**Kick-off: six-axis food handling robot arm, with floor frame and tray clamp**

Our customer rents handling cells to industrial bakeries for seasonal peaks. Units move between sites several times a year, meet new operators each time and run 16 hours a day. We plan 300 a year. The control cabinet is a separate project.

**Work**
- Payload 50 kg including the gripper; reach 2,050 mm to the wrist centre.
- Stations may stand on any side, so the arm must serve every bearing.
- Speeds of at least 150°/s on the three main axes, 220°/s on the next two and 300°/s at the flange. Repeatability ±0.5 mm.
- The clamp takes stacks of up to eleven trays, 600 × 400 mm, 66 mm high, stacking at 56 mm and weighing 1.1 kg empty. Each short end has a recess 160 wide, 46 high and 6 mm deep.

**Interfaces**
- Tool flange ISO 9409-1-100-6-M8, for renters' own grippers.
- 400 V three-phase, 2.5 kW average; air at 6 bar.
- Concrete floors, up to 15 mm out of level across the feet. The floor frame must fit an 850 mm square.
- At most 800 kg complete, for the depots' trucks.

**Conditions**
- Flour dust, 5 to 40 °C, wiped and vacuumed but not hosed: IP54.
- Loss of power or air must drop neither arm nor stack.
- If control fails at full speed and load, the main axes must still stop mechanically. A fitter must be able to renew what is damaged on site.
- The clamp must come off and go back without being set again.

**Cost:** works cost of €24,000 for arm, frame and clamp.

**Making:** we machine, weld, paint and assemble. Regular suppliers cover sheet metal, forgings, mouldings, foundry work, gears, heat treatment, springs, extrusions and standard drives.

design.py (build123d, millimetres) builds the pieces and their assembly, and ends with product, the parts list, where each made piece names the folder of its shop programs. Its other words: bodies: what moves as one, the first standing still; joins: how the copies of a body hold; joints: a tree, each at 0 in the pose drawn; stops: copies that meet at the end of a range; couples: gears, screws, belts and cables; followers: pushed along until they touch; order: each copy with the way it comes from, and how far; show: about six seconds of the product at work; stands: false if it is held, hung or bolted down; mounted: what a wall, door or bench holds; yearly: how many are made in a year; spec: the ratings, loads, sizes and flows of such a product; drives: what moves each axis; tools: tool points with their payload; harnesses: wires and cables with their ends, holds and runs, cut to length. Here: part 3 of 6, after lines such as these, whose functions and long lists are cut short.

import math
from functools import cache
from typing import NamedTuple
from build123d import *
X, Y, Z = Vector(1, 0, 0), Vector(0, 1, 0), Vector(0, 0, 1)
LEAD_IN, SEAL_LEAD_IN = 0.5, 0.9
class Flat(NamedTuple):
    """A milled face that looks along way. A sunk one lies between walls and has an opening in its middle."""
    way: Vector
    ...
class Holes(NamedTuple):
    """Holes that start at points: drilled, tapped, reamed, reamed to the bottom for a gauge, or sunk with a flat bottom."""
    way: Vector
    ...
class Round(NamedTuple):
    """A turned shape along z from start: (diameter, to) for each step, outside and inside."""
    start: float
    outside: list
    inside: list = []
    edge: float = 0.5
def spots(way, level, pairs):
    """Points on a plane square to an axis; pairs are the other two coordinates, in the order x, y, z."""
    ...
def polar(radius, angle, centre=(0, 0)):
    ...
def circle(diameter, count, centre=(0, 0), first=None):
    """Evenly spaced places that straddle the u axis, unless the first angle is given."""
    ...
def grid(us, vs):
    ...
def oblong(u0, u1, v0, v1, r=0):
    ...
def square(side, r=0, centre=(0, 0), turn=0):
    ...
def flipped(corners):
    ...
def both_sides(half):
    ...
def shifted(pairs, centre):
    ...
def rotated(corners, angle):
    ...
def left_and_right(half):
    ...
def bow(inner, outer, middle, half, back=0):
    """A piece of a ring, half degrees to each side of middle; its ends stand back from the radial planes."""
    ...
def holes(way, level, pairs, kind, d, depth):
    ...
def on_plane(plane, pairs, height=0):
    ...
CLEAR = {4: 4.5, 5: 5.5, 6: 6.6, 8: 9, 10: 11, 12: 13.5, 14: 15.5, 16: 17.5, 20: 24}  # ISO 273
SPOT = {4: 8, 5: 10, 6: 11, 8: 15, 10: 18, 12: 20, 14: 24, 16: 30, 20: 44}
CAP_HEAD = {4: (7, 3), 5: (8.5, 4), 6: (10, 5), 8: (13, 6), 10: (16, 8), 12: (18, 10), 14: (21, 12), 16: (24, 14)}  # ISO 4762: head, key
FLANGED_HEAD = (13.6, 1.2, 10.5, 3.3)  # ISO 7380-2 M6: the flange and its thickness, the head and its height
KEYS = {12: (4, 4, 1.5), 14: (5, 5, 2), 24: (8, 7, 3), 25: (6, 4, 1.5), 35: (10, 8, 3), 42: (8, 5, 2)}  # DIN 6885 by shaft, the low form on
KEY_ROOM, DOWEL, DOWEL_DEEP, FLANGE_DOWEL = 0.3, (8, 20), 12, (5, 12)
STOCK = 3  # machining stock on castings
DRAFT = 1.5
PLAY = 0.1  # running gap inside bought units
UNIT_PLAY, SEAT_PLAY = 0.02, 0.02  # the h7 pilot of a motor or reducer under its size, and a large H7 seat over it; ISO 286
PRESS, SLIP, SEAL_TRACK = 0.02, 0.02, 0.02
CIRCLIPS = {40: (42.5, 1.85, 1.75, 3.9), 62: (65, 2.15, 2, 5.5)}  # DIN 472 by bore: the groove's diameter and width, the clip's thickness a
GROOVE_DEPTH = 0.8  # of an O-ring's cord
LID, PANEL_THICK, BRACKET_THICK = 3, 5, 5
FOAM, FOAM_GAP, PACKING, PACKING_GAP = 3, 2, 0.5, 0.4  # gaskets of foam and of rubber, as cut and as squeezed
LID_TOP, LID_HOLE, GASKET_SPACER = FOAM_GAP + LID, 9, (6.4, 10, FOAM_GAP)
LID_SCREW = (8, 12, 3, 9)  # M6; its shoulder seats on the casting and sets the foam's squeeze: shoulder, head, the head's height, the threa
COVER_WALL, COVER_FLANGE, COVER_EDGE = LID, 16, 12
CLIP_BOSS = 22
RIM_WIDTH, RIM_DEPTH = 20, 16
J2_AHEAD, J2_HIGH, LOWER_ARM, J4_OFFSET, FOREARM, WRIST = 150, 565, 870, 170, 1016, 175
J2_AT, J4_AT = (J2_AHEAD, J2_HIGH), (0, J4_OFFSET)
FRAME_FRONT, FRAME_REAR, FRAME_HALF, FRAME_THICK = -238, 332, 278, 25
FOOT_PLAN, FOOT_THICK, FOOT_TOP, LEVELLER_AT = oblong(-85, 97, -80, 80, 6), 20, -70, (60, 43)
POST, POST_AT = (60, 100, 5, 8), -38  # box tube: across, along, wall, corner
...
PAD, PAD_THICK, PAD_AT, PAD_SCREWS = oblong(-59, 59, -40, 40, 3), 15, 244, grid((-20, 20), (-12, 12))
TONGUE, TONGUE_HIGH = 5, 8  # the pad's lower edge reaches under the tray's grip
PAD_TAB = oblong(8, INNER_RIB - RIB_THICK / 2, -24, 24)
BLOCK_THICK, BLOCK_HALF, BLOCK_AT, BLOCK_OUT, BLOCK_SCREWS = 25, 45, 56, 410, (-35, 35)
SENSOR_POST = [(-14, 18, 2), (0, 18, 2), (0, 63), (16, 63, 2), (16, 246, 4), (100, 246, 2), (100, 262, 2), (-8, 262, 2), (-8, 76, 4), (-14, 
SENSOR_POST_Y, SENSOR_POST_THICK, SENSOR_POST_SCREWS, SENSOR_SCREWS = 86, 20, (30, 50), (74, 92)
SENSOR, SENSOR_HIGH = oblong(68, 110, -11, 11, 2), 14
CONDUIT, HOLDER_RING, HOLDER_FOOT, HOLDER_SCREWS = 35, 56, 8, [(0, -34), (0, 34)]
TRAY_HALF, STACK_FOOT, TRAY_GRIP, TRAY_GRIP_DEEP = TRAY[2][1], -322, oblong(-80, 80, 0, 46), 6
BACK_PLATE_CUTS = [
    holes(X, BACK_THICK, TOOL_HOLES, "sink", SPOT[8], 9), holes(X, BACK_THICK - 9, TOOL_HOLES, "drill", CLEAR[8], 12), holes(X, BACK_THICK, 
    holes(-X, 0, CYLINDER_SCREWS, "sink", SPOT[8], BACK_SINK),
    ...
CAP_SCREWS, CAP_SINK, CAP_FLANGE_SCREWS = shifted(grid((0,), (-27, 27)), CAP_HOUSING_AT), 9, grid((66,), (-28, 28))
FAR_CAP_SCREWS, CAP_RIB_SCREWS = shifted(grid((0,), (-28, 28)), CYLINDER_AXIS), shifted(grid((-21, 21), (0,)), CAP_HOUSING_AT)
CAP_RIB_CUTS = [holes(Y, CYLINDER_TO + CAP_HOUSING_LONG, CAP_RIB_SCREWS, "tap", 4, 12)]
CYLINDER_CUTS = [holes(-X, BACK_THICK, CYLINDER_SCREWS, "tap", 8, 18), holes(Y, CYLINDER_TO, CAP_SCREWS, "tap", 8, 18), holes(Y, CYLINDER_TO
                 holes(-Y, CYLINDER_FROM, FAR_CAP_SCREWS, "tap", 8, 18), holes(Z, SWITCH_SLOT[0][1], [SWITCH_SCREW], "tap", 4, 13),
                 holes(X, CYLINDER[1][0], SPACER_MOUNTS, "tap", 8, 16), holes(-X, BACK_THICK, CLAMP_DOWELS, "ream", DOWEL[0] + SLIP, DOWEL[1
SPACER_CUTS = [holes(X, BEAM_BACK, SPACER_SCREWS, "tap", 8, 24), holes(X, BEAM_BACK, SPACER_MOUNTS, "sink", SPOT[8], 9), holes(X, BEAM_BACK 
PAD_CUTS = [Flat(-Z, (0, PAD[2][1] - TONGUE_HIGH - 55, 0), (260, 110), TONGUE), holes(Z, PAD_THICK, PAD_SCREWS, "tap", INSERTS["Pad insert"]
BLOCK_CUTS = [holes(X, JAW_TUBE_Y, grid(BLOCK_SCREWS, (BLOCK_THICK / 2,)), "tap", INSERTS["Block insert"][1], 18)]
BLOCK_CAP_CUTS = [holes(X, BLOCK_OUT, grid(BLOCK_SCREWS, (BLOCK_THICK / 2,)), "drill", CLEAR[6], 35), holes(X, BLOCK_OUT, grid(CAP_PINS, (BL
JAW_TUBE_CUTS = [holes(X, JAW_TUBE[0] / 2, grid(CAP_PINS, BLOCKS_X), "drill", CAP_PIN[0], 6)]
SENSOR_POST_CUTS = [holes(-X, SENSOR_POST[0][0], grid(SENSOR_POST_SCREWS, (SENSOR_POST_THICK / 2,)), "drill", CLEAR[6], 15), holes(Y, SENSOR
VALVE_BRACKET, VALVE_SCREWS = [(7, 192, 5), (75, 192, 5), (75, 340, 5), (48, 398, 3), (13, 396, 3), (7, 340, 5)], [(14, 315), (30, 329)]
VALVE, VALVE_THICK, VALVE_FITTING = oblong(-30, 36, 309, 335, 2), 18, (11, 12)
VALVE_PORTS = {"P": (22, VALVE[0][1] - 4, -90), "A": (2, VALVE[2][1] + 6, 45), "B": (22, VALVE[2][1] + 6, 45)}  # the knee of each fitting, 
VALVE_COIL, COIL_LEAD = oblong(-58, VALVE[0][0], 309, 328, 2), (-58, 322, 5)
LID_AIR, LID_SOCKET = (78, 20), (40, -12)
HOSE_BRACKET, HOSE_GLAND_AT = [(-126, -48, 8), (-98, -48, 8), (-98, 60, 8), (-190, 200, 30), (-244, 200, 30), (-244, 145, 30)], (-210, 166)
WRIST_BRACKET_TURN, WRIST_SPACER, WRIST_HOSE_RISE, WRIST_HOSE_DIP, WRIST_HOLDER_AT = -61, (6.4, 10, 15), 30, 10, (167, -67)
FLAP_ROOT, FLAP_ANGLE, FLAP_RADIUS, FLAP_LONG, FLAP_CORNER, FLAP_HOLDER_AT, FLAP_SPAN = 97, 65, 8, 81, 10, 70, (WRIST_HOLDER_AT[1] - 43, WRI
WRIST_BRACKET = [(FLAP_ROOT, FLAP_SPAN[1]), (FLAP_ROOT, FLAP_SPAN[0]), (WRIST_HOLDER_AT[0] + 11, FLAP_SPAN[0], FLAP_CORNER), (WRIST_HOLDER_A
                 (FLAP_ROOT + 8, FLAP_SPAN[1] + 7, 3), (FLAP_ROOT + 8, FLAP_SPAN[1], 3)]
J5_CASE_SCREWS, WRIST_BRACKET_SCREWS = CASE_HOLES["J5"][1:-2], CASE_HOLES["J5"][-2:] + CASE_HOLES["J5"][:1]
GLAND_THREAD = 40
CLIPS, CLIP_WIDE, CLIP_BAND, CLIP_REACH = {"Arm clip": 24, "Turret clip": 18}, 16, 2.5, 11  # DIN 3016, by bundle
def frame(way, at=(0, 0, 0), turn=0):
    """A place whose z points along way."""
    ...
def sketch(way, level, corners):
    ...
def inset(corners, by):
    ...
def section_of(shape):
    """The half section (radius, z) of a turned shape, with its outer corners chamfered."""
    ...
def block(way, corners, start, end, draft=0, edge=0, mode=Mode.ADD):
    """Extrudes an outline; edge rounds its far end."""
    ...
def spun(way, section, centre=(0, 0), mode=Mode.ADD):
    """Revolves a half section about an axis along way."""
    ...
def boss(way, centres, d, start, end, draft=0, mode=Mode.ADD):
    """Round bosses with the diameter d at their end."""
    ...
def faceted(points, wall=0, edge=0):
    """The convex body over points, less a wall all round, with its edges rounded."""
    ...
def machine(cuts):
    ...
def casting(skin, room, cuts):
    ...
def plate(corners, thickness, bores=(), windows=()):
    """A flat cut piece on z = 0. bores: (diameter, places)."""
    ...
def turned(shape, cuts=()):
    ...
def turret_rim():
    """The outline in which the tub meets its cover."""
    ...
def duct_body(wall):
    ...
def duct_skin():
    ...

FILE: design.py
@cache
def duct_room():
    with BuildPart() as room:
        add(duct_body(DUCT_WALL))
        split(bisect_by=DUCT_TOP.offset(-8), keep=Keep.BOTTOM)
        block(Y, CHANNEL_ROOM, CHANNEL_END - 12, CHANNEL_END + 12)
        boss(Y, [J2_AT], HUB_BORE, CHANNEL_END - 12, CHANNEL_END + 12)
        boss(Y, DUCT_SCREWS, 23, CHANNEL_END + 2, DUCT_OUT, mode=Mode.SUBTRACT)
        for u, v in DUCT_LID_SCREWS:
            block(DUCT_TOP, oblong(-26, 8, v - 8, v + 8, 5), 0, -17, mode=Mode.SUBTRACT)
        for window in DUCT_WINDOWS:
            block(DUCT_TOP, window, -12, 10)
    return room.part


DUCT_CUTS = [Flat(-Y, (50, CHANNEL_END, 470), (400, 380)), holes(Y, DUCT_OUT, DUCT_SCREWS, "sink", SPOT[8], DUCT_OUT - DUCT_SEAT), holes(-Y, CHANNEL_END, DUCT_SCREWS, "drill", CLEAR[8], 22),
             Flat(DUCT_TOP.z_dir, DUCT_TOP.from_local_coords((0, -160, 0)), (100, 460)), Holes(DUCT_TOP.z_dir, on_plane(DUCT_TOP, DUCT_LID_SCREWS), "tap", 6, 11)]


def make_cable_duct():
    return casting(duct_skin(), duct_room(), DUCT_CUTS)


def arm_section(along, half, inner, outer, wall=0):
    lean = math.tan(math.radians(DRAFT))
    side = [(half - (ARM_PARTING - inner) * lean, inner, ARM_EDGE), (half, ARM_PARTING), (half - (outer - ARM_PARTING) * lean, outer, ARM_EDGE)]
    return sketch(Z, along, inset(left_and_right(side), wall))


def stop_face(corners, level, end):
    """A lug that tapers from the arm's parting to end, and has that outline at level."""
    block(Y, inset(corners, (level - ARM_PARTING) * math.tan(math.radians(DRAFT))), ARM_PARTING, end, DRAFT)


@cache
def arm_skin():
    with BuildPart() as skin:
        loft([arm_section(*row) for row in ARM_ROWS], ruled=True)
        spun(Y, ARM_FOOT)
        spun(Y, ARM_CUP, mode=Mode.SUBTRACT)
        spun(Y, ARM_SOCKET, mode=Mode.SUBTRACT)
        block(X, ARM_CUP_NOTCH, -150, 150, mode=Mode.SUBTRACT)
        block(Y, ARM_BOX, J2_SEAT - 5, ARM_BOX_FACE + STOCK, DRAFT)
        boss(Y, [(0, 0)], HUB, J2_SEAT - 5, HUB_END + STOCK, DRAFT)
        spun(Y, ARM_HEAD, (0, LOWER_ARM))
        block(Y, HEAD_PAD, ARM_PARTING, HEAD_FACE + STOCK, DRAFT)
        stop_face(shifted(bow(*HEAD_LUG), (0, LOWER_ARM)), ELBOW_DOG_TOP, HEAD_LUG_END)
        stop_face(BUFFER_PAD, ELBOW_BUFFER_SEAT, ELBOW_BUFFER_SEAT - STOCK)
        stop_face(bow(*ARM_RIB), BUFFER_Y + BUFFER_WIDE / 2, ARM_RIB_END)
    return skin.part


@cache
def arm_room():
    with BuildPart() as room:
        loft([arm_section(*row, ARM_WALL) for row in ARM_ROWS[1:]], ruled=True)
        boss(Y, [(0, 0)], 280, 60, 260, mode=Mode.SUBTRACT)
        boss(Y, [(0, LOWER_ARM)], 232, 120, 230, mode=Mode.SUBTRACT)
        block(Y, oblong(-130, 130, 732, LOWER_ARM), 200, 230, mode=Mode.SUBTRACT)
        block(Z, oblong(-40, 40, J2_SEAT + 2, ARM_BOX_FACE - ARM_WALL, 5), 0, 160)
        block(Y, ARM_WINDOW, ARM_BOX_FACE + 12, 185)
        boss(Y, [(0, 0)], HUB_BORE, J2_SEAT + 2, HUB_END + 12)
        spun(Y, [(0, HEAD_IN - 12), (46, HEAD_IN - 12), (46, J3_SEAT + 2), (HEAD_ROOM / 2, J3_SEAT + 2, 5), (HEAD_ROOM / 2, HEAD_FACE + 12), (0, HEAD_FACE + 12)], (0, LOWER_ARM))
        block(Y, HEAD_TONGUE, HEAD_FACE + 11, 170)
        block(Z, oblong(-60, 60, J3_SEAT + 4, 212, 6), 715, 820)
        block(Y, inset(BUFFER_PAD, -2), HEAD_IN, BUFFER_PAD_BACK, 4, 3, Mode.SUBTRACT)
        for at, face in ARM_CLIPS:
            boss(Y, [at], CLIP_BOSS, 100, face + STOCK, DRAFT, Mode.SUBTRACT)
    return room.part


def make_lower_arm():
    return casting(arm_skin(), arm_room(), ARM_CUTS + ZERO_HOLES["Lower arm"])


def elbow_shell(wall):
    with BuildPart() as shell:
        add(faceted(WING, wall, 12 - wall))
        loft([sketch(Y, level, inset(corners, wall)) for level, corners in MOTOR_TUB], ruled=True)
        boss(Y, [(0, 0)], RING_RELIEF + 2 * wall, J3_FACE - 5 * wall, 140, mode=Mode.SUBTRACT)
    return shell.part


@cache
def elbow_skin():
    with BuildPart() as skin:
        add(elbow_shell(0))
        spun(Y, ELBOW_BARREL)
        add(faceted(ELBOW_RIB, edge=3))
        block(Y, RING_BOSS, *RING_BOSS_SPAN, edge=3)
        block(Y, bow(*ELBOW_DOG), J3_FACE, ELBOW_DOG_TOP)
        boss(Y, [J3_MOTOR_AT], J3_PINION_BOSS + 4, -100, ELBOW_RIB_AT, 5)
        boss(Y, [J3_MOTOR_AT], 50, ELBOW_RIB_AT - 2, 34, 5)
        block(X, J3_GREASE_PAD, -60, J3_GREASE_FACE - STOCK, 5, 2)
        split(bisect_by=ELBOW_RIM.offset(STOCK), keep=Keep.BOTTOM)
        split(bisect_by=Plane.YZ.offset(ELBOW_FRONT + STOCK), keep=Keep.BOTTOM)
    return skin.part


@cache
def gear_well():
    with BuildPart() as room:
        spun(Y, GEAR_WELL)
        boss(Y, [J3_MOTOR_AT], J3_PINION_BOSS - 12, J3_MOTOR_FACE - 10, J3_PINION_END - 6, DRAFT)
    return room.part


@cache
def elbow_room():
    with BuildPart() as room:
        add(elbow_shell(ELBOW_WALL))
        split(bisect_by=ELBOW_RIM.offset(-RIM_DEPTH - 2), keep=Keep.BOTTOM)
        split(bisect_by=Plane.YZ.offset(ELBOW_FRONT - 28), keep=Keep.BOTTOM)
        split(bisect_by=Plane.ZX.offset(ELBOW_END + 20), keep=Keep.TOP)
        block(ELBOW_RIM, inset(ELBOW_COVER_FOOT, RIM_WIDTH), -RIM_DEPTH - 4, 12)
        block(X, shifted(MOTOR_OPENING, J4_AT), 30, ELBOW_FRONT + 12)
        block(Y, END_WINDOW, ELBOW_END - 12, J3_MOTOR_FACE - STOCK)
        boss(Y, [(0, 0)], RING_RELIEF + 14, 30, 140, mode=Mode.SUBTRACT)
        block(Y, inset(bow(*ELBOW_DOG), -4), J3_FACE, 140, mode=Mode.SUBTRACT)
        spun(Y, WELL_OUTSIDE, WELL_OUTSIDE_AT, Mode.SUBTRACT)
        block(Y, TUB_END, *TUB_END_SPAN, mode=Mode.SUBTRACT)
        block(Y, square(ELBOW_MOTOR.flange + 2, 32, J3_MOTOR_AT, J3_MOTOR_TURN), J3_MOTOR_FACE - STOCK, J3_MOTOR_FACE + J3_MOTOR_PAD, mode=Mode.SUBTRACT)
        spun(Y, [(0, J3_MOTOR_FACE + 6), (J3_PINION_BOSS / 2 + 3, J3_MOTOR_FACE + 6), (J3_PINION_BOSS / 2, J3_PINION_END, 7), (0, J3_PINION_END)], J3_MOTOR_AT, Mode.SUBTRACT)
        boss(Z, [ELBOW_CLIP], CLIP_BOSS, -100, ELBOW_CLIP_FACE + STOCK, DRAFT, Mode.SUBTRACT)
        add(gear_well())
    return room.part


def make_elbow_housing():
    return casting(elbow_skin(), elbow_room(), ELBOW_CUTS + ZERO_HOLES["Elbow housing"])


@cache
def gear_case_skin():
    with BuildPart() as skin:
        block(X, GEAR_CASE_PLATE, ELBOW_FRONT - STOCK, GEAR_CASE_SEAT + 2, 3, 3)
        spun(X, GEAR_CASE_BODY)
        for axis, (root, tip, to) in PINION_BOSSES.items():
            spun(X, [(0, 175), (root, 175), (tip, to, 8), (0, to)], WRIST_MOTOR_AT[axis])
    return skin.part


@cache
def gear_case_room():
    with BuildPart() as room:
        spun(X, GEAR_CASE_WELL)
    return room.part


def make_gear_case():
    return casting(gear_case_skin(), gear_case_room(), GEAR_CASE_CUTS + GEAR_CASE_PORTS + PLATE_SCREW_THREAD + ZERO_HOLES["Gear case"])


@cache
def forearm_skin():
    with BuildPart() as skin:
        spun(X, FOREARM_FLARE)
        block(X, square(SCALLOPS, turn=45), FOREARM_ROOT, FOREARM_END, mode=Mode.INTERSECT)
        spun(X, FOREARM_SKIN)
        block(Z, inset(FOREARM_PAD, -5), 40, FOREARM_PAD_TOP + STOCK, 10)
    return skin.part


@cache
def forearm_room():
    with BuildPart() as room:
        spun(X, FOREARM_ROOM)
    return room.part


def make_forearm():
    return casting(forearm_skin(), forearm_room(), FOREARM_CUTS + FOREARM_BACK_FACES)


def neck_section(along, left, right, half, corner):
    lean = half * math.tan(math.radians(DRAFT))
    lower = [(left + lean, -half, corner), (right - lean, -half, corner)]
    return sketch(X, along, [*lower, (right, 0), *flipped(lower), (left, 0)])


@cache
def knuckle_skin():
    with BuildPart() as skin:
        loft([neck_section(*row) for row in NECK_ROWS])
        spun(Y, KNUCKLE_BARREL)
        spun(X, KNUCKLE_NOSE)
        spun(X, KNUCKLE_FLANGE)
    return skin.part


@cache
def knuckle_room():
    with BuildPart() as room:
        spun(X, KNUCKLE_ROOM)
        spun(Y, KNUCKLE_CROSS_ROOM)
    return room.part


def make_wrist_housing():
    return casting(knuckle_skin(), knuckle_room(), KNUCKLE_CUTS + KNUCKLE_PORTS + ZERO_HOLES["Wrist housing"])


def upright_wall(way, corners, start, end, edge=0):
    """A wall that stands across the parting at z = 0, and tapers from it both ways."""
    with BuildPart() as wall:
        block(way, corners, start, end, edge=edge)
        box = wall.part.bounding_box()
        extrude(sketch(Z, 0, inset(oblong(box.min.X, box.max.X, box.min.Y, box.max.Y), PLAY / 2)), box.max.Z + 1, both=True, taper=WALL_DRAFT, mode=Mode.INTERSECT)
    return wall.part

@cache
def wrist_head_skin():
    with BuildPart() as skin:
        add(upright_wall(Y, FAR_CHEEK, CHEEK_OUT - STOCK - PLAY, CHEEK_IN))
        add(upright_wall(Y, SIDE_PLAN, SIDE_FACE + STOCK, SIDE_IN, 2))
        add(upright_wall(Y, SEAL_BOSS, SIDE_IN + 4, SEAL_BOSS_END))
        spun(Y, BRIDGE_SKIN, (CROSS_AT, 0))
        block(Y, BRIDGE_WEB, CHEEK_IN - 4, SIDE_IN + 6)
        for side in (1, -1):
            block(Z, SHELF, 0, side * SHELF_HALF, DRAFT, 3)
        add(upright_wall(X, HEAD_FLANGE, J6_FACE + STOCK, HEAD_FLANGE_BACK, 3))
    return skin.part


@cache
def wrist_head_room():
    with BuildPart() as room:
        boss(Y, [(0, 0)], HEAD_CORE, CHEEK_OUT - 12, CHEEK_IN + 0.5)
    return room.part


def make_wrist_head():
    return casting(wrist_head_skin(), wrist_head_room(), WRIST_HEAD_CUTS + WRIST_HEAD_PORTS + ZERO_HOLES["Wrist head"])


@cache
def wrist_cover_skin():
    with BuildPart() as skin:
        block(Y, SIDE_PLAN, SIDE_FACE - STOCK, WRIST_COVER_OUT, DRAFT, 1)
    return skin.part


@cache
def wrist_cover_room():
    with BuildPart() as room:
        block(Y, SPUR_ROOM, SIDE_FACE - STOCK - 1, SPUR_ROOM_TO, 2, 3)
    return room.part


def make_wrist_cover():
    return casting(wrist_cover_skin(), wrist_cover_room(), WRIST_COVER_CUTS)


# ---------------------------------------------------------------- Formed covers, each standing on its flange
def turret_facets():
    """A facet on each side of the flange, and the bevels that run between them."""
    foot, facets = spots(Z, 0, inset(turret_rim(), COVER_FLANGE)), []
    for start, end, look in zip(foot, foot[1:] + foot[:1], TURRET_COVER_WALLS):
        side, way = (end - start).normalized(), TURRET_RIM.to_local_coords(TURRET_RIM.origin + Vector(look))
        facets.append(Plane(start, z_dir=way - side * way.dot(side)))
    return facets + [Plane(TURRET_RIM.location.inverse() * bevel.location) for bevel in TURRET_COVER_BEVELS]


def elbow_facets():
    with BuildPart() as hull:
        ConvexPolyhedron(spots(Z, 0, inset(ELBOW_COVER_FOOT, COVER_FLANGE)) + [ELBOW_RIM.to_local_coords(Vector(p)) for p in ELBOW_COVER_TOP], align=None)
    return [Plane(face) for face in hull.faces().sort_by(Axis.Z)[1:]]


def cover_body(facets, wall):
    """The faceted hood over a flange; its walls run on below the flange."""
    with BuildPart() as body:
        with Locations((0, 0, -2 * COVER_EDGE)):
            Box(2000, 2000, 1000, align=(Align.CENTER, Align.CENTER, Align.MIN))
        for facet in facets:
            split(bisect_by=facet.offset(-COVER_EDGE), keep=Keep.BOTTOM)
        offset(amount=COVER_EDGE - wall, kind=Kind.ARC)
    return body.part


def cover(foot, facets, screws, cove=0):
    with BuildPart() as piece:
        add(cover_body(facets, 0))
        split(bisect_by=Plane.XY)
        block(Z, foot, 0, COVER_WALL)
        if cove:
            fillet(piece.faces().filter_by(Plane.XY).sort_by(Axis.Z)[1].inner_wires()[0].edges(), cove)
        add(cover_body(facets, COVER_WALL), mode=Mode.SUBTRACT)
        boss(Z, screws, LID_HOLE, 0, COVER_WALL, mode=Mode.SUBTRACT)
    return piece.part


def make_turret_cover():
    return cover(turret_rim(), turret_facets(), TURRET_RIM_SCREWS)


def make_elbow_cover():
    return cover(ELBOW_COVER_FOOT, elbow_facets(), ELBOW_RIM_SCREWS, 1.5)


# ---------------------------------------------------------------- Gaskets
GASKETS = {  # outline, thickness, holes and windows
    "Panel gasket": (PANEL_PLAN, FOAM, [(GASKET_SPACER[1], PANEL_SCREWS)], [PANEL_WINDOW]),
    "Channel gasket": (CHANNEL_LID, FOAM, [(LID_HOLE, CHANNEL_SCREWS)], [CHANNEL_WINDOW]),
    "Riser gasket": (RISER_LID, FOAM, [(LID_HOLE, RISER_SCREWS)], [RISER_WINDOW]),
    "Duct gasket": (DUCT_LID, FOAM, [(LID_HOLE, DUCT_LID_SCREWS)], DUCT_WINDOWS),
    "Shoulder gasket": (ARM_LID, FOAM, [(LID_HOLE, ARM_LID_SCREWS)], [ARM_WINDOW]),
    "Arm head gasket": (HEAD_LID, FOAM, [(LID_HOLE, HEAD_SCREWS)], [HEAD_WINDOW]),
    "End lid gasket": (END_LID, FOAM, [(LID_HOLE, END_SCREWS[:-2]), (GASKET_SPACER[1], END_SCREWS[-2:])], [END_WINDOW]),
    "Turret gasket": (turret_rim(), FOAM, [(LID_HOLE, TURRET_RIM_SCREWS)], [inset(turret_rim(), COVER_FLANGE)]),
    "Elbow gasket": (ELBOW_COVER_FOOT, FOAM, [(LID_HOLE, ELBOW_RIM_SCREWS)], [inset(ELBOW_COVER_FOOT, COVER_FLANGE)]),
    "Wrist gasket": (SIDE_PLAN, PACKING, [(CLEAR[5], WRIST_COVER_SCREWS)], [inset(SPUR_ROOM, 1)]),
}


# ---------------------------------------------------------------- Floor frame
def make_frame_plate():
    with BuildPart() as piece:
        add(plate(oblong(FRAME_FRONT, FRAME_REAR, -FRAME_HALF, FRAME_HALF, 8), FRAME_THICK))
        machine(FRAME_CUTS)
    return piece.part


def make_frame_post():
    across, along, wall, corner = POST
    plan = oblong(-across / 2, across / 2, -along / 2, along / 2, corner)
    return plate(plan, POST_HIGH, windows=[inset(plan, wall)])


def make_frame_foot():
    return plate(FOOT_PLAN, FOOT_THICK, [(36, [LEVELLER_AT])])


def make_frame_gusset():
    return plate(GUSSET, GUSSET_THICK)


def make_floor_pad():
    return plate(square(FLOOR_PAD, 5), FLOOR_PAD_THICK, [(ANCHOR_WAY, [(0, 0)])])


def make_leveller():
    (across, high), top = LEVELLER_HEAD, LEVELLER.outside[-1][1]
    with BuildPart() as piece:
        block(Z, hexagon(across), top - high, top, edge=1)
        boss(Z, [(0, 0)], ANCHOR_WAY + 4, top - high, top, mode=Mode.SUBTRACT)
        spun(Z, section_of(LEVELLER))
    return piece.part


def make_lock_nut():
    bore, outside, high = LOCK_NUT
    with BuildPart() as piece:
        spun(Z, section_of(Round(0, [(outside, high)], [(bore, high)], 1)))
        with PolarLocations(outside / 2, 4):
            Box(6, 7, 2 * high, mode=Mode.SUBTRACT)
    return piece.part


# ---------------------------------------------------------------- End stops
def make_swing_stop():
    return plate(SWING_STOP, SWING_THICK, [(SWING_BORE, [(0, 0)])])


def make_stop_dog():
    return turned(STOP_DOG)


def make_stop_buffer():
    return turned(BUFFER, BUFFER_CUTS)


def elbow_buffer_blank():
    return plate(ELBOW_BUFFER, ELBOW_BUFFER_THICK, [(BUFFER_EYE, BUFFER_EYES)])


def make_elbow_buffer():
    with BuildPart() as piece:
        add(elbow_buffer_blank())
        machine(ELBOW_BUFFER_CUTS)
    return piece.part


# ---------------------------------------------------------------- Lids and brackets
def socket_window(name):
    half = SOCKETS[name][1] / 2
    return oblong(-half, half, -SOCKET_CUT / 2, SOCKET_CUT / 2, 2)


def make_connector_panel():
    windows = [shifted(socket_window(name), place) for name, (place, _, _) in SOCKETS.items()] + [square(BATTERY_BOX + 1, 4, BATTERY_AT)]
    return plate(PANEL_PLAN, PANEL_THICK, [(CLEAR[6], PANEL_SCREWS + [PANEL_EARTH_AT]), (4, PANEL_TAPS), (BULKHEAD + FITTING_PLAY, [AIR_INLET_AT]), (FUSE_THREAD + FITTING_PLAY, [FUSE_AT])], windows)


def make_channel_lid():
    return plate(CHANNEL_LID, LID, [(LID_HOLE, CHANNEL_SCREWS)])


def make_riser_lid():
    return plate(RISER_LID, LID, [(LID_HOLE, RISER_SCREWS)])


def make_duct_lid():
    return plate(DUCT_LID, LID, [(LID_HOLE, DUCT_LID_SCREWS)])


def make_shoulder_lid():
    return plate(ARM_LID, LID, [(LID_HOLE, ARM_LID_SCREWS)])


def make_arm_head_lid():
    return plate(HEAD_LID, LID, [(LID_HOLE, HEAD_SCREWS), (PORT, [HEAD_PORT])])


def make_elbow_end_lid():
    return plate(END_LID, LID, [(LID_HOLE, END_SCREWS[:-2]), (CLEAR[6], END_SCREWS[-2:]), (BULKHEAD + FITTING_PLAY, [LID_AIR, LID_SOCKET])])


def make_valve_bracket():
    return plate(VALVE_BRACKET, BRACKET_THICK, [(CLEAR[6], END_SCREWS[-2:]), (4, VALVE_SCREWS)])


def make_hose_bracket():
    return plate(HOSE_BRACKET, BRACKET_THICK, [(CLEAR[10], GEAR_CASE_SCREWS[:2]), (GLAND_THREAD + FITTING_PLAY, [HOSE_GLAND_AT])])


def flap_place():
    """On the inner face of the wrist bracket's flap, where its bend ends."""
    return Pos(FLAP_ROOT, 0, BRACKET_THICK + FLAP_RADIUS) * Rot(0, FLAP_ANGLE, 0) * Pos(0, 0, -FLAP_RADIUS)


def wrist_holder_places():
    return Pos(*WRIST_HOLDER_AT, BRACKET_THICK), flap_place() * Pos(-FLAP_HOLDER_AT, WRIST_HOLDER_AT[1]) * Rot(0, 0, 180)


def wrist_bracket_threads(depth=BRACKET_THICK):
    return [Holes(Plane(place).z_dir, on_plane(Plane(place), HOLDER_SCREWS, 0), "tap", 6, depth) for place in wrist_holder_places()]


def make_wrist_bracket():
    t = BRACKET_THICK
    with BuildPart() as piece:
        add(plate(WRIST_BRACKET, t, [(CLEAR[6], rotated(WRIST_BRACKET_SCREWS, -WRIST_BRACKET_TURN))]))
        revolve(sketch(X, FLAP_ROOT, oblong(*FLAP_SPAN, 0, t)), Axis((FLAP_ROOT, 0, t + FLAP_RADIUS), Y), FLAP_ANGLE)
        block(Plane(flap_place()), [(0, FLAP_SPAN[0]), (0, FLAP_SPAN[1]), (-FLAP_LONG, FLAP_SPAN[1], FLAP_CORNER), (-FLAP_LONG, FLAP_SPAN[0], FLAP_CORNER)], 0, -t)
        with Locations(*wrist_holder_places()), Locations(*HOLDER_SCREWS):
            Hole(3, t)
    return piece.part


def make_stop_guard():
    t, half, top = LID, GUARD_HALF, GUARD_HIGH
    side = [(half - t, top - t, t), (half - t, 0, 2 * t), (GUARD_FOOT, 0), (GUARD_FOOT, t), (half, t, t), (half, top, 2 * t)]
    with BuildPart() as piece:
        block(X, left_and_right(side), -GUARD_WIDE / 2, GUARD_WIDE / 2)
        boss(Z, shifted(GUARD_SCREWS, (-GUARD_X, 0)), GUARD_HOLE, 0, t, mode=Mode.SUBTRACT)
    return piece.part


# ---------------------------------------------------------------- Gears and shafts
def flank(module, teeth):
    """Radius and half tooth angle at the root, at the start and middle of the involute, and at the tip."""
    def involute(angle):
        return math.tan(angle) - angle

    pitch, pressure = module * teeth / 2, math.radians(PRESSURE_ANGLE)
    base, root, tip = pitch * math.cos(pressure), pitch - 1.25 * module, pitch + 1.1 * module
    start = max(base, root + 0.2 * module)
    at_base = (math.pi / 2 - BACKLASH) * module / (2 * pitch) + involute(pressure)
    return [(r, math.degrees(at_base - involute(math.acos(min(base / r, 1))))) for r in (root, start, pitch, tip)]


def gap_face(module, teeth, turn):
    """The gap between two teeth, centred on the angle turn."""
    left, right = ([Vector(polar(r, turn + side * (180 / teeth - half))) for r, half in flank(module, teeth)] for side in (1, -1))
    beyond = Vector(polar(module * (teeth / 2 + 2), turn))
    lines = [(left[1], left[0]), (left[0], right[0]), (right[0], right[1]), (right[3], beyond), (beyond, left[3])]
    return Face(Wire([Edge.make_three_point_arc(*side[1:]) for side in (left, right)] + [Edge.make_line(*line) for line in lines]))


def keyway(d, start, end):
    wide, _, proud = KEYS[round(d)]
    block(Z, oblong(0, round(d) / 2 + proud + KEY_ROOM, -wide / 2, wide / 2), start, end, mode=Mode.SUBTRACT)


def key(d, middle, length, mode=Mode.ADD):
    """A parallel key on a shaft along z, or its seat."""
    wide, high, proud = KEYS[d]
    with BuildSketch(Plane((d / 2 + proud - high, 0, middle), Z, X)) as slot:
        SlotOverall(length, wide)
    extrude(slot.sketch, high, X, mode=mode)


def clip_groove(name):
    if name in CLIP_GROOVES:
        d, start, wide = CLIP_GROOVES[name]
        spun(Z, oblong(d / 2, d, start, start + wide), mode=Mode.SUBTRACT)


def make_gear(name):
    gear = GEARS[name]
    with BuildPart() as piece:
        spun(Z, section_of(gear.blank))
        gaps = [gap_face(gear.module, gear.teeth, (k + 0.5) * 360 / gear.teeth) for k in range(gear.teeth)]
        add([Pos(0, 0, gear.face[0]) * Solid.extrude(gap, Z * (gear.face[1] - gear.face[0])) for gap in gaps], mode=Mode.SUBTRACT)
        if gear.keyed:
            keyway(gear.blank.inside[0][0], gear.blank.start, gear.blank.inside[0][1])
        machine(CENTRE_GEAR_CUTS.get(name, []))
        clip_groove(name)
    return piece.part


def make_pinion_journal():
    return turned(PINION_JOURNAL, PINION_JOURNAL_CUTS)


def make_mitre_gear(axis):
    module, teeth, face, bore, hub, front, back = BEVELS[axis]
    pitch, slant = module * teeth / 2, math.sqrt(0.5)
    small = 1 - face * slant / pitch
    tip, root = (pitch + module * slant, pitch - module * slant), (pitch - 2.2 * module * slant, pitch + 2.2 * module * slant)
    back_cone = Plane((0, 0, 2 * pitch), (1, 0, -1), (1, 0, 1))
    gap = Solid.make_loft([back_cone.offset(2 * pitch * slant * (size - 1)).shift_origin((0, 0, 2 * pitch * size)) * gap_face(module * size, teeth / slant, 0).outer_wire() for size in (small - 0.1, 1.05)], ruled=True)
    with BuildPart() as piece:
        spun(Z, [(bore / 2, front), (2 * pitch * small - front, front), (tip[0] * small, tip[1] * small), tip, root, (hub / 2, root[1]), (hub / 2, back), (bore / 2, back)])
        add([Rot(0, 0, (k + 0.5) * 360 / teeth) * gap for k in range(teeth)], mode=Mode.SUBTRACT)
        keyway(bore, front - 3, back)
        machine(BEVEL_CUTS[axis])
    return piece.part


def make_shaft(name):
    with BuildPart() as piece:
        spun(Z, section_of(SHAFTS[name]))
        for seat in KEY_SEATS[name]:
            key(*seat, Mode.SUBTRACT)
        clip_groove(name)
    return piece.part


def make_pipe(axis):
    return turned(PIPES[axis], PIPE_CUTS[axis])


def make_bearing_plate():
    with BuildPart() as piece:
        spun(Z, section_of(BEARING_PLATE))
        machine(BEARING_PLATE_CUTS)
    return piece.part


def make_wrist_trunnion():
    return turned(TRUNNION)


def make_forearm_collar():
    return turned(COLLAR, COLLAR_CUTS + ZERO_HOLES["Forearm collar"])


def make_tool_flange():
    return turned(TOOL_FLANGE, TOOL_FLANGE_CUTS + ZERO_HOLES["Tool flange"])


# ---------------------------------------------------------------- Tray clamp
def make_centring_ring():
    return turned(CENTRING_RING)


def make_back_plate():
    with BuildPart() as piece:
        block(X, BACK_PLATE, 0, BACK_THICK)
        machine(BACK_PLATE_CUTS)
    return piece.part


def make_beam_spacer():
    with BuildPart() as piece:
        block(X, SPACER, CYLINDER[1][0], BEAM_BACK)
        machine(SPACER_CUTS)
    return piece.part


def make_carriage_shield():
    t = SHIELD_THICK
    with BuildPart() as piece:
        block(Y, [(CARRIAGE_FACE, BEAM_LOW), (BEAM_BACK, BEAM_LOW), (BEAM_BACK, SHIELD_TOP, 2.5 * t), (SHIELD_BACK, SHIELD_TOP), (SHIELD_BACK, SHIELD_TOP - t), (CARRIAGE_FACE, SHIELD_TOP - t, 1.5 * t)], *CARRIAGE)
        boss(X, CARRIAGE_SCREWS, CLEAR[8], CARRIAGE_FACE, BEAM_BACK, mode=Mode.SUBTRACT)
    return piece.part


def lattice(start, end, half):
    """Diamonds and triangles between crossed bars, from start to end and half to each side."""
    cells = round((end - start) / LATTICE)
    pitch, windows = (end - start) / cells, []
    for k in range(cells):
        u = start + k * pitch
        windows.append([(u, 0), (u + pitch / 2, -half), (u + pitch, 0), (u + pitch / 2, half)])
        windows += [[(u, 0), (u - pitch / 2, side), (u + pitch / 2, side)] for side in (half, -half) if k]
    return [inset([(*corner, 2) for corner in window], LATTICE_BAR / 2) for window in windows]


def beam_layout(side):
    """Windows of the top and of the webs, and the place of the jaw's tube."""
    start, end, screws = BEAMS[side]
    tube = math.copysign(JAW_TUBE_Y, start + end)
    nearest = min((u for u, _ in screws), key=lambda u: abs(u - tube))
    free = sorted((nearest + math.copysign(18, tube), tube - math.copysign(34, tube)))
    return lattice(start + 8, end - 8, 30), lattice(*free, 30), (tube, 0)


def make_beam(side):
    start, end, screws = BEAMS[side]
    top, webs, tube = beam_layout(side)
    t, back, front = BEAM_THICK, BEAM_BACK, BEAM_BACK + BEAM_WIDE
    with BuildPart() as piece:
        block(Y, [(back, BEAM_LOW), (back + t, BEAM_LOW), (back + t, BEAM_TOP - t, t), (front - t, BEAM_TOP - t, t), (front - t, BEAM_LOW), (front, BEAM_LOW), (front, BEAM_TOP, 2 * t), (back, BEAM_TOP, 2 * t)], start, end)
        extrude([sketch(Z, BEAM_TOP - t, [(v + back + BEAM_WIDE / 2, u, r) for u, v, r in window]) for window in top], t, Z, mode=Mode.SUBTRACT)
        extrude([sketch(X, back, window) for window in webs], BEAM_WIDE, X, mode=Mode.SUBTRACT)
        boss(X, [tube], JAW_TUBE[0] + WELD_GAP, back, front, mode=Mode.SUBTRACT)
        boss(X, screws, CLEAR[8], back, back + t, mode=Mode.SUBTRACT)
        boss(X, screws, DRIVER_HOLE, front - t, front, mode=Mode.SUBTRACT)
    return piece.part


def make_beam_strip():
    half = BEAM_WIDE / 2 - BEAM_THICK
    return plate(oblong(0, STRIP_LONG, -half, half), BEAM_THICK, windows=lattice(8, STRIP_LONG - 8, 30))


def make_beam_doubler():
    return plate(DOUBLER, DOUBLER_THICK, [(CLEAR[8], [(0, v) for _, v in CARRIAGE_SCREWS[:2]])])


def make_beam_bulkhead():
    t = BEAM_THICK
    return plate(oblong(BEAM_BACK + t, BEAM_BACK + BEAM_WIDE - t, STRIP_AT + t, BEAM_TOP - t, 2 * t), t)


def rib(windows=()):
    return plate(RIB, RIB_THICK, [(JAW_TUBE[0] + WELD_GAP, [(JAW_TUBE_Y, 0)]), (RUNG[0] + WELD_GAP, both_sides([RUNG_AT]))], windows)


def make_plain_rib():
    return rib()


def make_lattice_rib():
    windows = []
    for k, (height, middle, half) in enumerate(RIB_WINDOWS):
        low, high = height - LATTICE / 2 + 2, height + LATTICE / 2 - 2
        windows.append([(middle, low), (middle + half, height), (middle, high), (middle - half, height)])
        if k:
            below, other, wide = RIB_WINDOWS[k - 1]
            windows += [[((middle + other) / 2 + side * 3, low), (middle + side * half, height - 2), (other + side * wide, below + 2)] for side in (1, -1)]
    windows = [inset([(*corner, 2) for corner in window], LATTICE_BAR / 2) for window in windows]
    return rib(windows + [flipped(window) for window in windows])


def make_tube(size, span):
    return turned(Round(span[0], [(size[0], span[1])], [(size[0] - 2 * size[1], span[1])], 0))


def make_jaw_tube():
    with BuildPart() as piece:
        add(make_tube(JAW_TUBE, JAW_TUBE_SPAN))
        machine(JAW_TUBE_CUTS)
    return piece.part


def make_pad_tab():
    return plate(PAD_TAB, RIB_THICK, [(CLEAR[5], PAD_SCREWS[2:])])


def make_jaw_pad():
    with BuildPart() as piece:
        block(Z, PAD, -TONGUE, PAD_THICK)
        machine(PAD_CUTS)
    return piece.part


def half_block(start, end, cuts):
    with BuildPart() as piece:
        block(Z, oblong(start, end, -BLOCK_HALF, BLOCK_HALF, 2), 0, BLOCK_THICK)
        boss(Z, [(JAW_TUBE_Y, 0)], JAW_TUBE[0], 0, BLOCK_THICK, mode=Mode.SUBTRACT)
        machine(cuts)
    return piece.part


def make_jaw_block():
    return half_block(TRAY_HALF, JAW_TUBE_Y, BLOCK_CUTS)

def make_jaw_block_cap():
    return half_block(JAW_TUBE_Y, BLOCK_OUT, BLOCK_CAP_CUTS)


def make_sensor_post():
    with BuildPart() as piece:
        block(Z, SENSOR_POST, 0, SENSOR_POST_THICK)
        machine(SENSOR_POST_CUTS)
    return piece.part


# ---------------------------------------------------------------- Bought drives
def motor_sockets(motor):
    """Mouth, way out and diameter of the power and the encoder socket."""
    end = -motor.body - motor.cap[1]
    if motor is WRIST_MOTOR:
        return [(Vector(32, 32, -motor.body - SOCKET_HIGH), -Z, 17), (Vector(14, 14, end - SOCKET_HIGH), -Z, 12)]
    return [(Vector(motor.flange / 2 + SOCKET_HIGH, 0, -motor.body / 2), X, 23), (Vector(motor.cap[0] / 2 + SOCKET_HIGH, 0, end + motor.cap[1] / 2), X, 12)]


def socket_on(motor, which):
    mouth, way, d = motor_sockets(motor)[which]
    add(frame(-way, mouth) * Solid.make_cylinder(d / 2, SOCKET_HIGH + 2))


def rotor_shape(motor, gap=0):
    d, length = motor.shaft
    steps = [(d, -0.95 * motor.body - gap), (0.7 * motor.flange, -0.88 * motor.body + gap), (d, -0.72 * motor.body - gap), (0.58 * motor.flange, -0.16 * motor.body + gap), (d + 5, 8), (d, length)]
    return Round(-motor.body + 2 - gap, [(size + 2 * gap, to) for size, to in steps], [], 0 if gap else 0.5)


def make_stator(motor):
    """Housing, windings, bearings and brake of a servo motor; the shaft points along z."""
    cut = motor.corners / math.sqrt(2) - motor.flange / 2
    half, screws = motor.flange / 2, circle(motor.circle, 4)
    waist = (motor.circle - SPOT[motor.screw] - 2) / math.sqrt(2) - half
    with BuildPart() as piece:
        block(Z, both_sides([(-half, -cut), (-cut, -half), (cut, -half), (half, -cut)]), 0, -motor.ear)
        block(Z, both_sides([(-half, -waist), (-waist, -half), (waist, -half), (half, -waist)]), -motor.ear, -motor.body, edge=2)
        if motor is WRIST_MOTOR:
            block(Z, oblong(10, 42, 10, 42, 10), -motor.ear, -motor.body)
        boss(Z, [(0, 0)], motor.pilot - UNIT_PLAY, 0, MOTOR_PILOT_HIGH)
        boss(Z, screws[motor is WRIST_MOTOR:], CLEAR[motor.screw], 0, -motor.ear, mode=Mode.SUBTRACT)
        spun(Z, section_of(rotor_shape(motor, PLAY)), mode=Mode.SUBTRACT)
        ring_groove(*motor.ring, 0, -1)
        socket_on(motor, 0)
    return piece.part


def centre_thread(motor):
    d, length = motor.shaft
    return [holes(Z, length, [(0, 0)], "tap", *SHAFT_ENDS[d][:2])]


def make_rotor(motor):
    d, length = motor.shaft
    with BuildPart() as piece:
        spun(Z, section_of(rotor_shape(motor)))
        key(d, length / 2 + 5, length - 16)
        machine(centre_thread(motor))
    return piece.part


def make_encoder(motor):
    with BuildPart() as piece:
        spun(Z, [(0, -motor.body), (motor.cap[0] / 2, -motor.body), (motor.cap[0] / 2, -motor.body - motor.cap[1], 4), (0, -motor.body - motor.cap[1])])
        socket_on(motor, 1)
    return piece.part


def ring_groove(bore, cord, face, into, centre=(0, 0)):
    spun(Z, oblong(bore / 2 - 0.15 * cord, bore / 2 + 1.15 * cord, face, face + into * GROOVE_DEPTH * cord), centre, Mode.SUBTRACT)


def room_for(shape):
    """The section of what turns inside a unit, with its running gap."""
    ends = [b[0] for b in shape.outside[1:]] + [0]
    return section_of(Round(shape.start - PLAY, [(d + 2 * PLAY, to + math.copysign(PLAY, d - following)) for (d, to), following in zip(shape.outside, ends)], [], 0))


def make_reducer_case(axis):
    unit = REDUCERS[axis]
    with BuildPart() as piece:
        spun(Z, section_of(unit.case._replace(outside=[(d - UNIT_PLAY, to) for d, to in unit.case.outside])))
        spun(Z, room_for(unit.carrier), mode=Mode.SUBTRACT)
        ring_groove(*unit.ring, RING_SIDE[axis])
        if axis == "J5":
            ring_groove(*J5_COVER_RING, -1)
        if axis == "J3":
            block(Z, J3_MARK, *J3_MARK_SPAN)
        machine(CASE_CUTS[axis])
    return piece.part


def make_reducer_carrier(axis):
    unit = REDUCERS[axis]
    with BuildPart() as piece:
        spun(Z, section_of(unit.carrier._replace(outside=[(d - UNIT_PLAY, to) for d, to in unit.carrier.outside])))
        spun(Z, room_for(unit.input), mode=Mode.SUBTRACT)
        machine(CARRIER_CUTS[axis])
        for owner, *ring in CARRIER_RINGS.values():
            if owner == axis:
                ring_groove(*ring)
    return piece.part


def make_reducer_input(axis):
    shape = REDUCERS[axis].input
    with BuildPart() as piece:
        spun(Z, section_of(shape))
        machine(INPUT_CUTS.get(axis, []))
        if axis == "J2":
            keyway(BIG_MOTOR.shaft[0], shape.start, shape.inside[0][1])
        elif axis not in INPUT_CUTS:
            d, to = shape.outside[0]
            key(round(d), (shape.start + to) / 2, to - shape.start - 2)
    return piece.part


def make_j5_reducer_cover():
    return turned(J5_END_COVER, [holes(Z, J5_END_COVER.outside[0][1], CASE_HOLES["J5"], "drill", CLEAR[6], 5)])


def make_bearing_ring(size, outer):
    bore, outside, wide = BEARINGS[size]
    race, balls = (bore + share * (outside - bore) for share in (0.32, 0.2))
    row = [(race + 0.5 * outer, 0.3 * wide + PLAY * outer), (balls + 0.2 * outer, 0.7 * wide - PLAY * outer), (race + 0.5 * outer, wide)]
    return turned(Round(0, [(outside, wide)], row, 0.3) if outer else Round(0, row, [(bore, wide)], 0))


def make_washer(bore, outside, thick):
    return turned(Round(0, [(outside, thick)], [(bore, thick)], 0))


def make_lip_seal(axis):
    shaft, outside, wide = SEALS[axis]
    r, rim = shaft / 2, outside / 2
    with BuildPart() as piece:
        spun(Z, [(rim, 0), (rim, wide), (r + 1, wide), (r - 0.1, 2), (r + 1, 1), (r + 2.5, 1), (r + 2.5, wide - 2), (rim - 2, wide - 2), (rim - 2, 0)])
    return piece.part


def make_o_ring(bore, cord):
    with BuildPart() as piece:
        Torus((bore + cord) / 2, cord / 2)
    return piece.part


def make_key(d, length):
    with BuildPart() as piece:
        key(d, 0, length)
    return piece.part


def make_v_ring():
    r, wide, bore = HUB_SPIGOT / 2, CHANNEL_END - HUB_SHOULDER, HUB_SPIGOT - V_RING_STRETCH
    with BuildPart() as piece:
        spun(Z, [(bore / 2, 0), (r + 6, 0), (r + 6, 5), (r + 1.5, 5.5), (r + 6, wide - 0.5), (r + 5.5, wide + 0.3), (r, 6), (bore / 2, 6)])
    return piece.part


def make_circlip(bore):
    d, _, thick, broad = CIRCLIPS[bore]
    with BuildPart() as piece:
        add(make_washer(d - 2 * broad, d, thick))
        block(Z, oblong(0, d, -d / 8, d / 8), 0, thick, mode=Mode.SUBTRACT)
        boss(Z, both_sides([polar((d - broad) / 2 - 0.4, 24)]), broad / 2 - 0.2, 0, thick, mode=Mode.SUBTRACT)
    return piece.part


def make_e_clip():
    with BuildPart() as piece:
        add(make_washer(CLIP_GROOVES["Cross shaft"][0], *E_CLIP))
        block(Z, [(0, -5.2), (E_CLIP[0], -7), (E_CLIP[0], 7), (0, 5.2)], 0, E_CLIP[1], mode=Mode.SUBTRACT)
    return piece.part


def make_snap_ring():
    with BuildPart() as piece:
        add(make_washer(CLIP_GROOVES["J5 wheel"][0], *SNAP_RING))
        block(Z, oblong(-SNAP_RING[0], 0, -2, 2), 0, SNAP_RING[1], mode=Mode.SUBTRACT)
    return piece.part


def make_shaft_seal():
    lip, outside, wide = SHAFT_SEAL
    with BuildPart() as piece:
        spun(Z, [(outside / 2 + 2 * PRESS, 0), (outside / 2 + 2 * PRESS, wide), (lip / 2 + 1, wide), (lip / 2, 0.8), (lip / 2 + 0.8, 0)])
    return piece.part


# ---------------------------------------------------------------- Bought fasteners and fittings
def hexagon(across_flats):
    return circle(across_flats / math.cos(math.radians(30)), 6, first=0)


@cache
def make_screw(standard, d, length):
    with BuildPart() as piece:
        spun(Z, [(0, 0), (d / 2, 0), (d / 2, 0.6 - length), (d / 2 - 0.6, -length), (0, -length)])
        if standard == "ISO4762":
            head, socket = CAP_HEAD[d]
            spun(Z, [(0, 0), (head / 2, 0), (head / 2, 0.9 * d), (head / 2 - 0.09 * d, d), (0, d)])
            block(Z, hexagon(socket), 0.45 * d, d, mode=Mode.SUBTRACT)
        elif standard == "ISO4026":
            block(Z, hexagon(d / 2), -0.4 * length, 0, mode=Mode.SUBTRACT)
        elif standard == "flanged":
            flange, thick, head, high = FLANGED_HEAD
            spun(Z, [(0, 0), (flange / 2, 0), (flange / 2, thick), (head / 2, thick), (head / 2 - 1, high, 2), (0, high)])
            block(Z, hexagon(4), thick, high, mode=Mode.SUBTRACT)
        elif standard == "shoulder":
            shoulder, head, high, thread = LID_SCREW
            spun(Z, [(0, thread - length), (shoulder / 2, thread - length), (shoulder / 2, 0), (head / 2, 0), (head / 2, high, 2), (0, high)])
            block(Z, hexagon(4), 0.5, high, mode=Mode.SUBTRACT)
        else:
            block(Z, hexagon(1.5 * d), 0, 0.625 * d, edge=1)
    return piece.part


def make_nut(d, high):
    return plate(hexagon(1.5 * d), high, [(d, [(0, 0)])])


def make_pin(d, start, end):
    return turned(Round(start, [(d, end)]))


def make_spring_pin(d, length):
    with BuildPart() as piece:
        spun(Z, section_of(Round(0, [(d, length)], [(0.6 * d, length)])))
        block(Z, oblong(0, d, -0.5, 0.5), 0, length, mode=Mode.SUBTRACT)
    return piece.part


def make_diamond_pin(d, length):
    """Its lower half is pressed in. The upper is relieved toward the round dowel or the pilot, so that it only clocks."""
    with BuildPart() as piece:
        spun(Z, [(0, 0), (d / 2 - LEAD_IN, 0), ((d + PRESS) / 2, LEAD_IN), ((d + PRESS) / 2, length / 2), ((d - SLIP) / 2, length / 2), ((d - SLIP) / 2, length - LEAD_IN), (d / 2 - LEAD_IN, length), (0, length)])
        for turn in (0, 180):
            block(Z, rotated(both_sides([(d / 10, -d / 2), (d, -d / 2)]) + [(d / 3, 0)], turn), length / 2, length, mode=Mode.SUBTRACT)
    return piece.part


def make_grease_nipple():
    """DIN 71412 A, M6."""
    with BuildPart() as piece:
        spun(Z, [(0, -5.5), (3, -5.5), (3, 3), (2.2, 6), (3.25, 8, 1), (2, 10), (0, 10)])
        block(Z, hexagon(7), 0, 3)
    return piece.part


def make_vent_cap():
    with BuildPart() as piece:
        spun(Z, section_of(VENT))
        boss(Z, [(0, 0)], 50, 39, 42, mode=Mode.SUBTRACT)
        with Locations((0, 0, 22)), PolarLocations(27, 6):
            Box(12, 18, 14, mode=Mode.SUBTRACT)
    return piece.part


def make_panel_socket(name):
    half, insert = SOCKETS[name][2] / 2 + 5, inset(socket_window(name), 0.5)
    with BuildPart() as piece:
        block(Z, oblong(-half, half, -SOCKET_FLANGE / 2, SOCKET_FLANGE / 2, 4), 0, FITTING_FLANGE)
        block(Z, inset(insert, -2), FITTING_FLANGE, 28)
        block(Z, insert, 0, -SOCKET_DEEP)
        block(Z, insert, 14, 28, mode=Mode.SUBTRACT)
        boss(Z, SOCKET_SCREWS[name], CLEAR[4], 0, FITTING_FLANGE, mode=Mode.SUBTRACT)
    return piece.part


def make_battery_box():
    with BuildPart() as piece:
        block(Z, square(BATTERY_FLANGE, 8), 0, FITTING_FLANGE)
        block(Z, square(BATTERY_BOX, 4), 0, -BATTERY_DEEP)
        boss(Z, square(CELL_PITCH), D_CELL[0] + 1.4, FITTING_FLANGE, FITTING_FLANGE - D_CELL[1], mode=Mode.SUBTRACT)
        boss(Z, BATTERY_SCREWS, CLEAR[4], 0, FITTING_FLANGE, mode=Mode.SUBTRACT)
        machine(BATTERY_BOX_CUTS)
    return piece.part


def make_battery_lid():
    return plate(square(BATTERY_BOX - 2, 6), FITTING_FLANGE, [(CLEAR[4], [(0, 0)])])


def make_clip(bundle):
    """A rubber-lined P-clip; its screw stands on the origin and the bundle runs along y."""
    centre = clip_centre(bundle)
    with BuildPart() as piece:
        block(Z, oblong(-8, centre.X, -CLIP_WIDE / 2, CLIP_WIDE / 2), 0, LID)
        boss(Y, [(centre.X, centre.Z)], bundle + 2 * CLIP_BAND, -CLIP_WIDE / 2, CLIP_WIDE / 2)
        boss(Y, [(centre.X, centre.Z)], bundle, -CLIP_WIDE / 2, CLIP_WIDE / 2, mode=Mode.SUBTRACT)
        boss(Z, [(0, 0)], CLEAR[6], 0, LID, mode=Mode.SUBTRACT)
    return piece.part


def clip_centre(bundle):
    return Vector(bundle / 2 + CLIP_REACH, 0, bundle / 2 + LID)


def make_valve():
    d, high = VALVE_FITTING
    with BuildPart() as piece:
        block(Z, VALVE, 0, VALVE_THICK, edge=1)
        for u, v, angle in VALVE_PORTS.values():
            boss(Y, [(u, VALVE_THICK / 2)], d, COIL_LEAD[1], v)
            with Locations(Plane((u, v, VALVE_THICK / 2), z_dir=polar(1, angle))):
                Cylinder(d / 2 - 0.5, high, align=(Align.CENTER, Align.CENTER, Align.MIN))
            boss(Z, [(u, v)], d + 1, (VALVE_THICK - d - 1) / 2, (VALVE_THICK + d + 1) / 2)
        boss(Z, VALVE_SCREWS, CLEAR[4], 0, VALVE_THICK, mode=Mode.SUBTRACT)
    return piece.part


def make_valve_coil():
    with BuildPart() as piece:
        block(Z, VALVE_COIL, 1, VALVE_THICK - 1, edge=1)
    return piece.part


def make_cylinder_barrel():
    with BuildPart() as piece:
        block(Y, CYLINDER, CYLINDER_FROM, CYLINDER_TO)
        boss(Y, [CYLINDER_AXIS], CYLINDER_BORE, CYLINDER_FROM, CYLINDER_TO, mode=Mode.SUBTRACT)
        block(X, oblong(CARRIAGE[0] - OVERTRAVEL, CARRIAGE[1] + OPENING, -5, 5), CYLINDER_AXIS[0], CARRIAGE_FACE, mode=Mode.SUBTRACT)
        for x, z in grid((36, 54), (-39, 39)):
            block(Y, square(6, 0, (x, z)), CYLINDER_FROM, CYLINDER_TO, mode=Mode.SUBTRACT)
        for side in (list, flipped):
            block(Y, side(RAIL_LEDGE), *RAIL_SPAN, mode=Mode.SUBTRACT)
            block(Y, side(RAIL), *RAIL_SPAN)
        block(Y, SWITCH_SLOT, CYLINDER_FROM, CYLINDER_TO, mode=Mode.SUBTRACT)
        boss(Z, AIR_PORTS, 15, CYLINDER[2][1] - 6, CYLINDER[2][1] + PORT_BOSS)
        boss(Z, AIR_PORTS, PORT_THREAD[0], CYLINDER[2][1] + PORT_BOSS, CYLINDER[2][1] - 6, mode=Mode.SUBTRACT)
        machine(CYLINDER_CUTS)
    return piece.part


def make_cylinder_head():
    end = CYLINDER_TO + CAP_HOUSING_LONG
    with BuildPart() as piece:
        block(Y, END_CAP, CYLINDER_TO, CYLINDER_TO + END_CAP_LONG, edge=2)
        for section in (CAP_HOUSING, CAP_RIBS):
            block(Y, shifted(section, CAP_HOUSING_AT), CYLINDER_TO + 1, end, edge=1.5)
        block(Y, shifted(CAP_WINDOW, CAP_HOUSING_AT), end, end - 1.5, mode=Mode.SUBTRACT)
        boss(Y, CAP_SCREWS, SPOT[8], end, end - CAP_SINK, mode=Mode.SUBTRACT)
        boss(Y, CAP_SCREWS, CLEAR[8], CYLINDER_TO, end, mode=Mode.SUBTRACT)
        boss(Y, CAP_FLANGE_SCREWS, CLEAR[6], CYLINDER_TO, end, mode=Mode.SUBTRACT)
        machine(CAP_RIB_CUTS)
    return piece.part


def make_cylinder_foot():
    end = CYLINDER_FROM - FAR_CAP_LONG
    with BuildPart() as piece:
        block(Y, END_CAP, CYLINDER_FROM, end, edge=3)
        boss(Y, FAR_CAP_SCREWS, SPOT[8], end, end + CAP_SINK, mode=Mode.SUBTRACT)
        boss(Y, FAR_CAP_SCREWS, CLEAR[8], CYLINDER_FROM, end, mode=Mode.SUBTRACT)
    return piece.part


def make_cylinder_carriage():
    with BuildPart() as piece:
        for side in (list, flipped):
            for start in (CARRIAGE[0], CARRIAGE[1] - RAIL_BLOCK_LONG):
                block(Y, side(RAIL_BLOCK), start, start + RAIL_BLOCK_LONG)
            block(Y, side(inset(RAIL, -PLAY / 2)), *CARRIAGE, mode=Mode.SUBTRACT)
            block(Y, side(CARRIAGE_WING), *CARRIAGE)
        boss(Y, [CYLINDER_AXIS], CYLINDER_BORE - PLAY, *CARRIAGE)
        block(X, oblong(*CARRIAGE, PLAY / 2 - 5, 5 - PLAY / 2), CYLINDER_AXIS[0], CARRIAGE_FACE)
        block(Y, both_sides([(CARRIAGE_FACE, CARRIAGE_WING[2][1], 9), (CYLINDER[1][0] + PLAY, CARRIAGE_WING[2][1])]), *CARRIAGE)
        boss(X, CARRIAGE_SCREWS, 8, CYLINDER[1][0], CARRIAGE_FACE, mode=Mode.SUBTRACT)
    return piece.part


def make_throttle():
    with BuildPart() as piece:
        spun(Z, section_of(THROTTLE))
        boss(X, [(0, 5.5)], 7, 4, 16)
    return piece.part


def make_jaw_switch():
    top = CYLINDER[2][1]
    with BuildPart() as piece:
        block(Y, SWITCH_SLOT, *SWITCH_SPAN)
        block(Z, SWITCH_HEAD, top, top + SWITCH_HIGH)
        boss(Z, [SWITCH_SOCKET], 8, top, top + 2 * SWITCH_HIGH)
        boss(Z, [SWITCH_SCREW], CLEAR[4], SWITCH_SLOT[0][1], top + SWITCH_HIGH, mode=Mode.SUBTRACT)
    return piece.part


def make_stack_sensor():
    with BuildPart() as piece:
        block(Z, SENSOR, 0, SENSOR_HIGH)
        boss(Y, [(103, SENSOR_HIGH / 2)], 8, 0, 19)
        boss(Z, grid(SENSOR_SCREWS, (0,)), CLEAR[4], 0, SENSOR_HIGH, mode=Mode.SUBTRACT)
    return piece.part
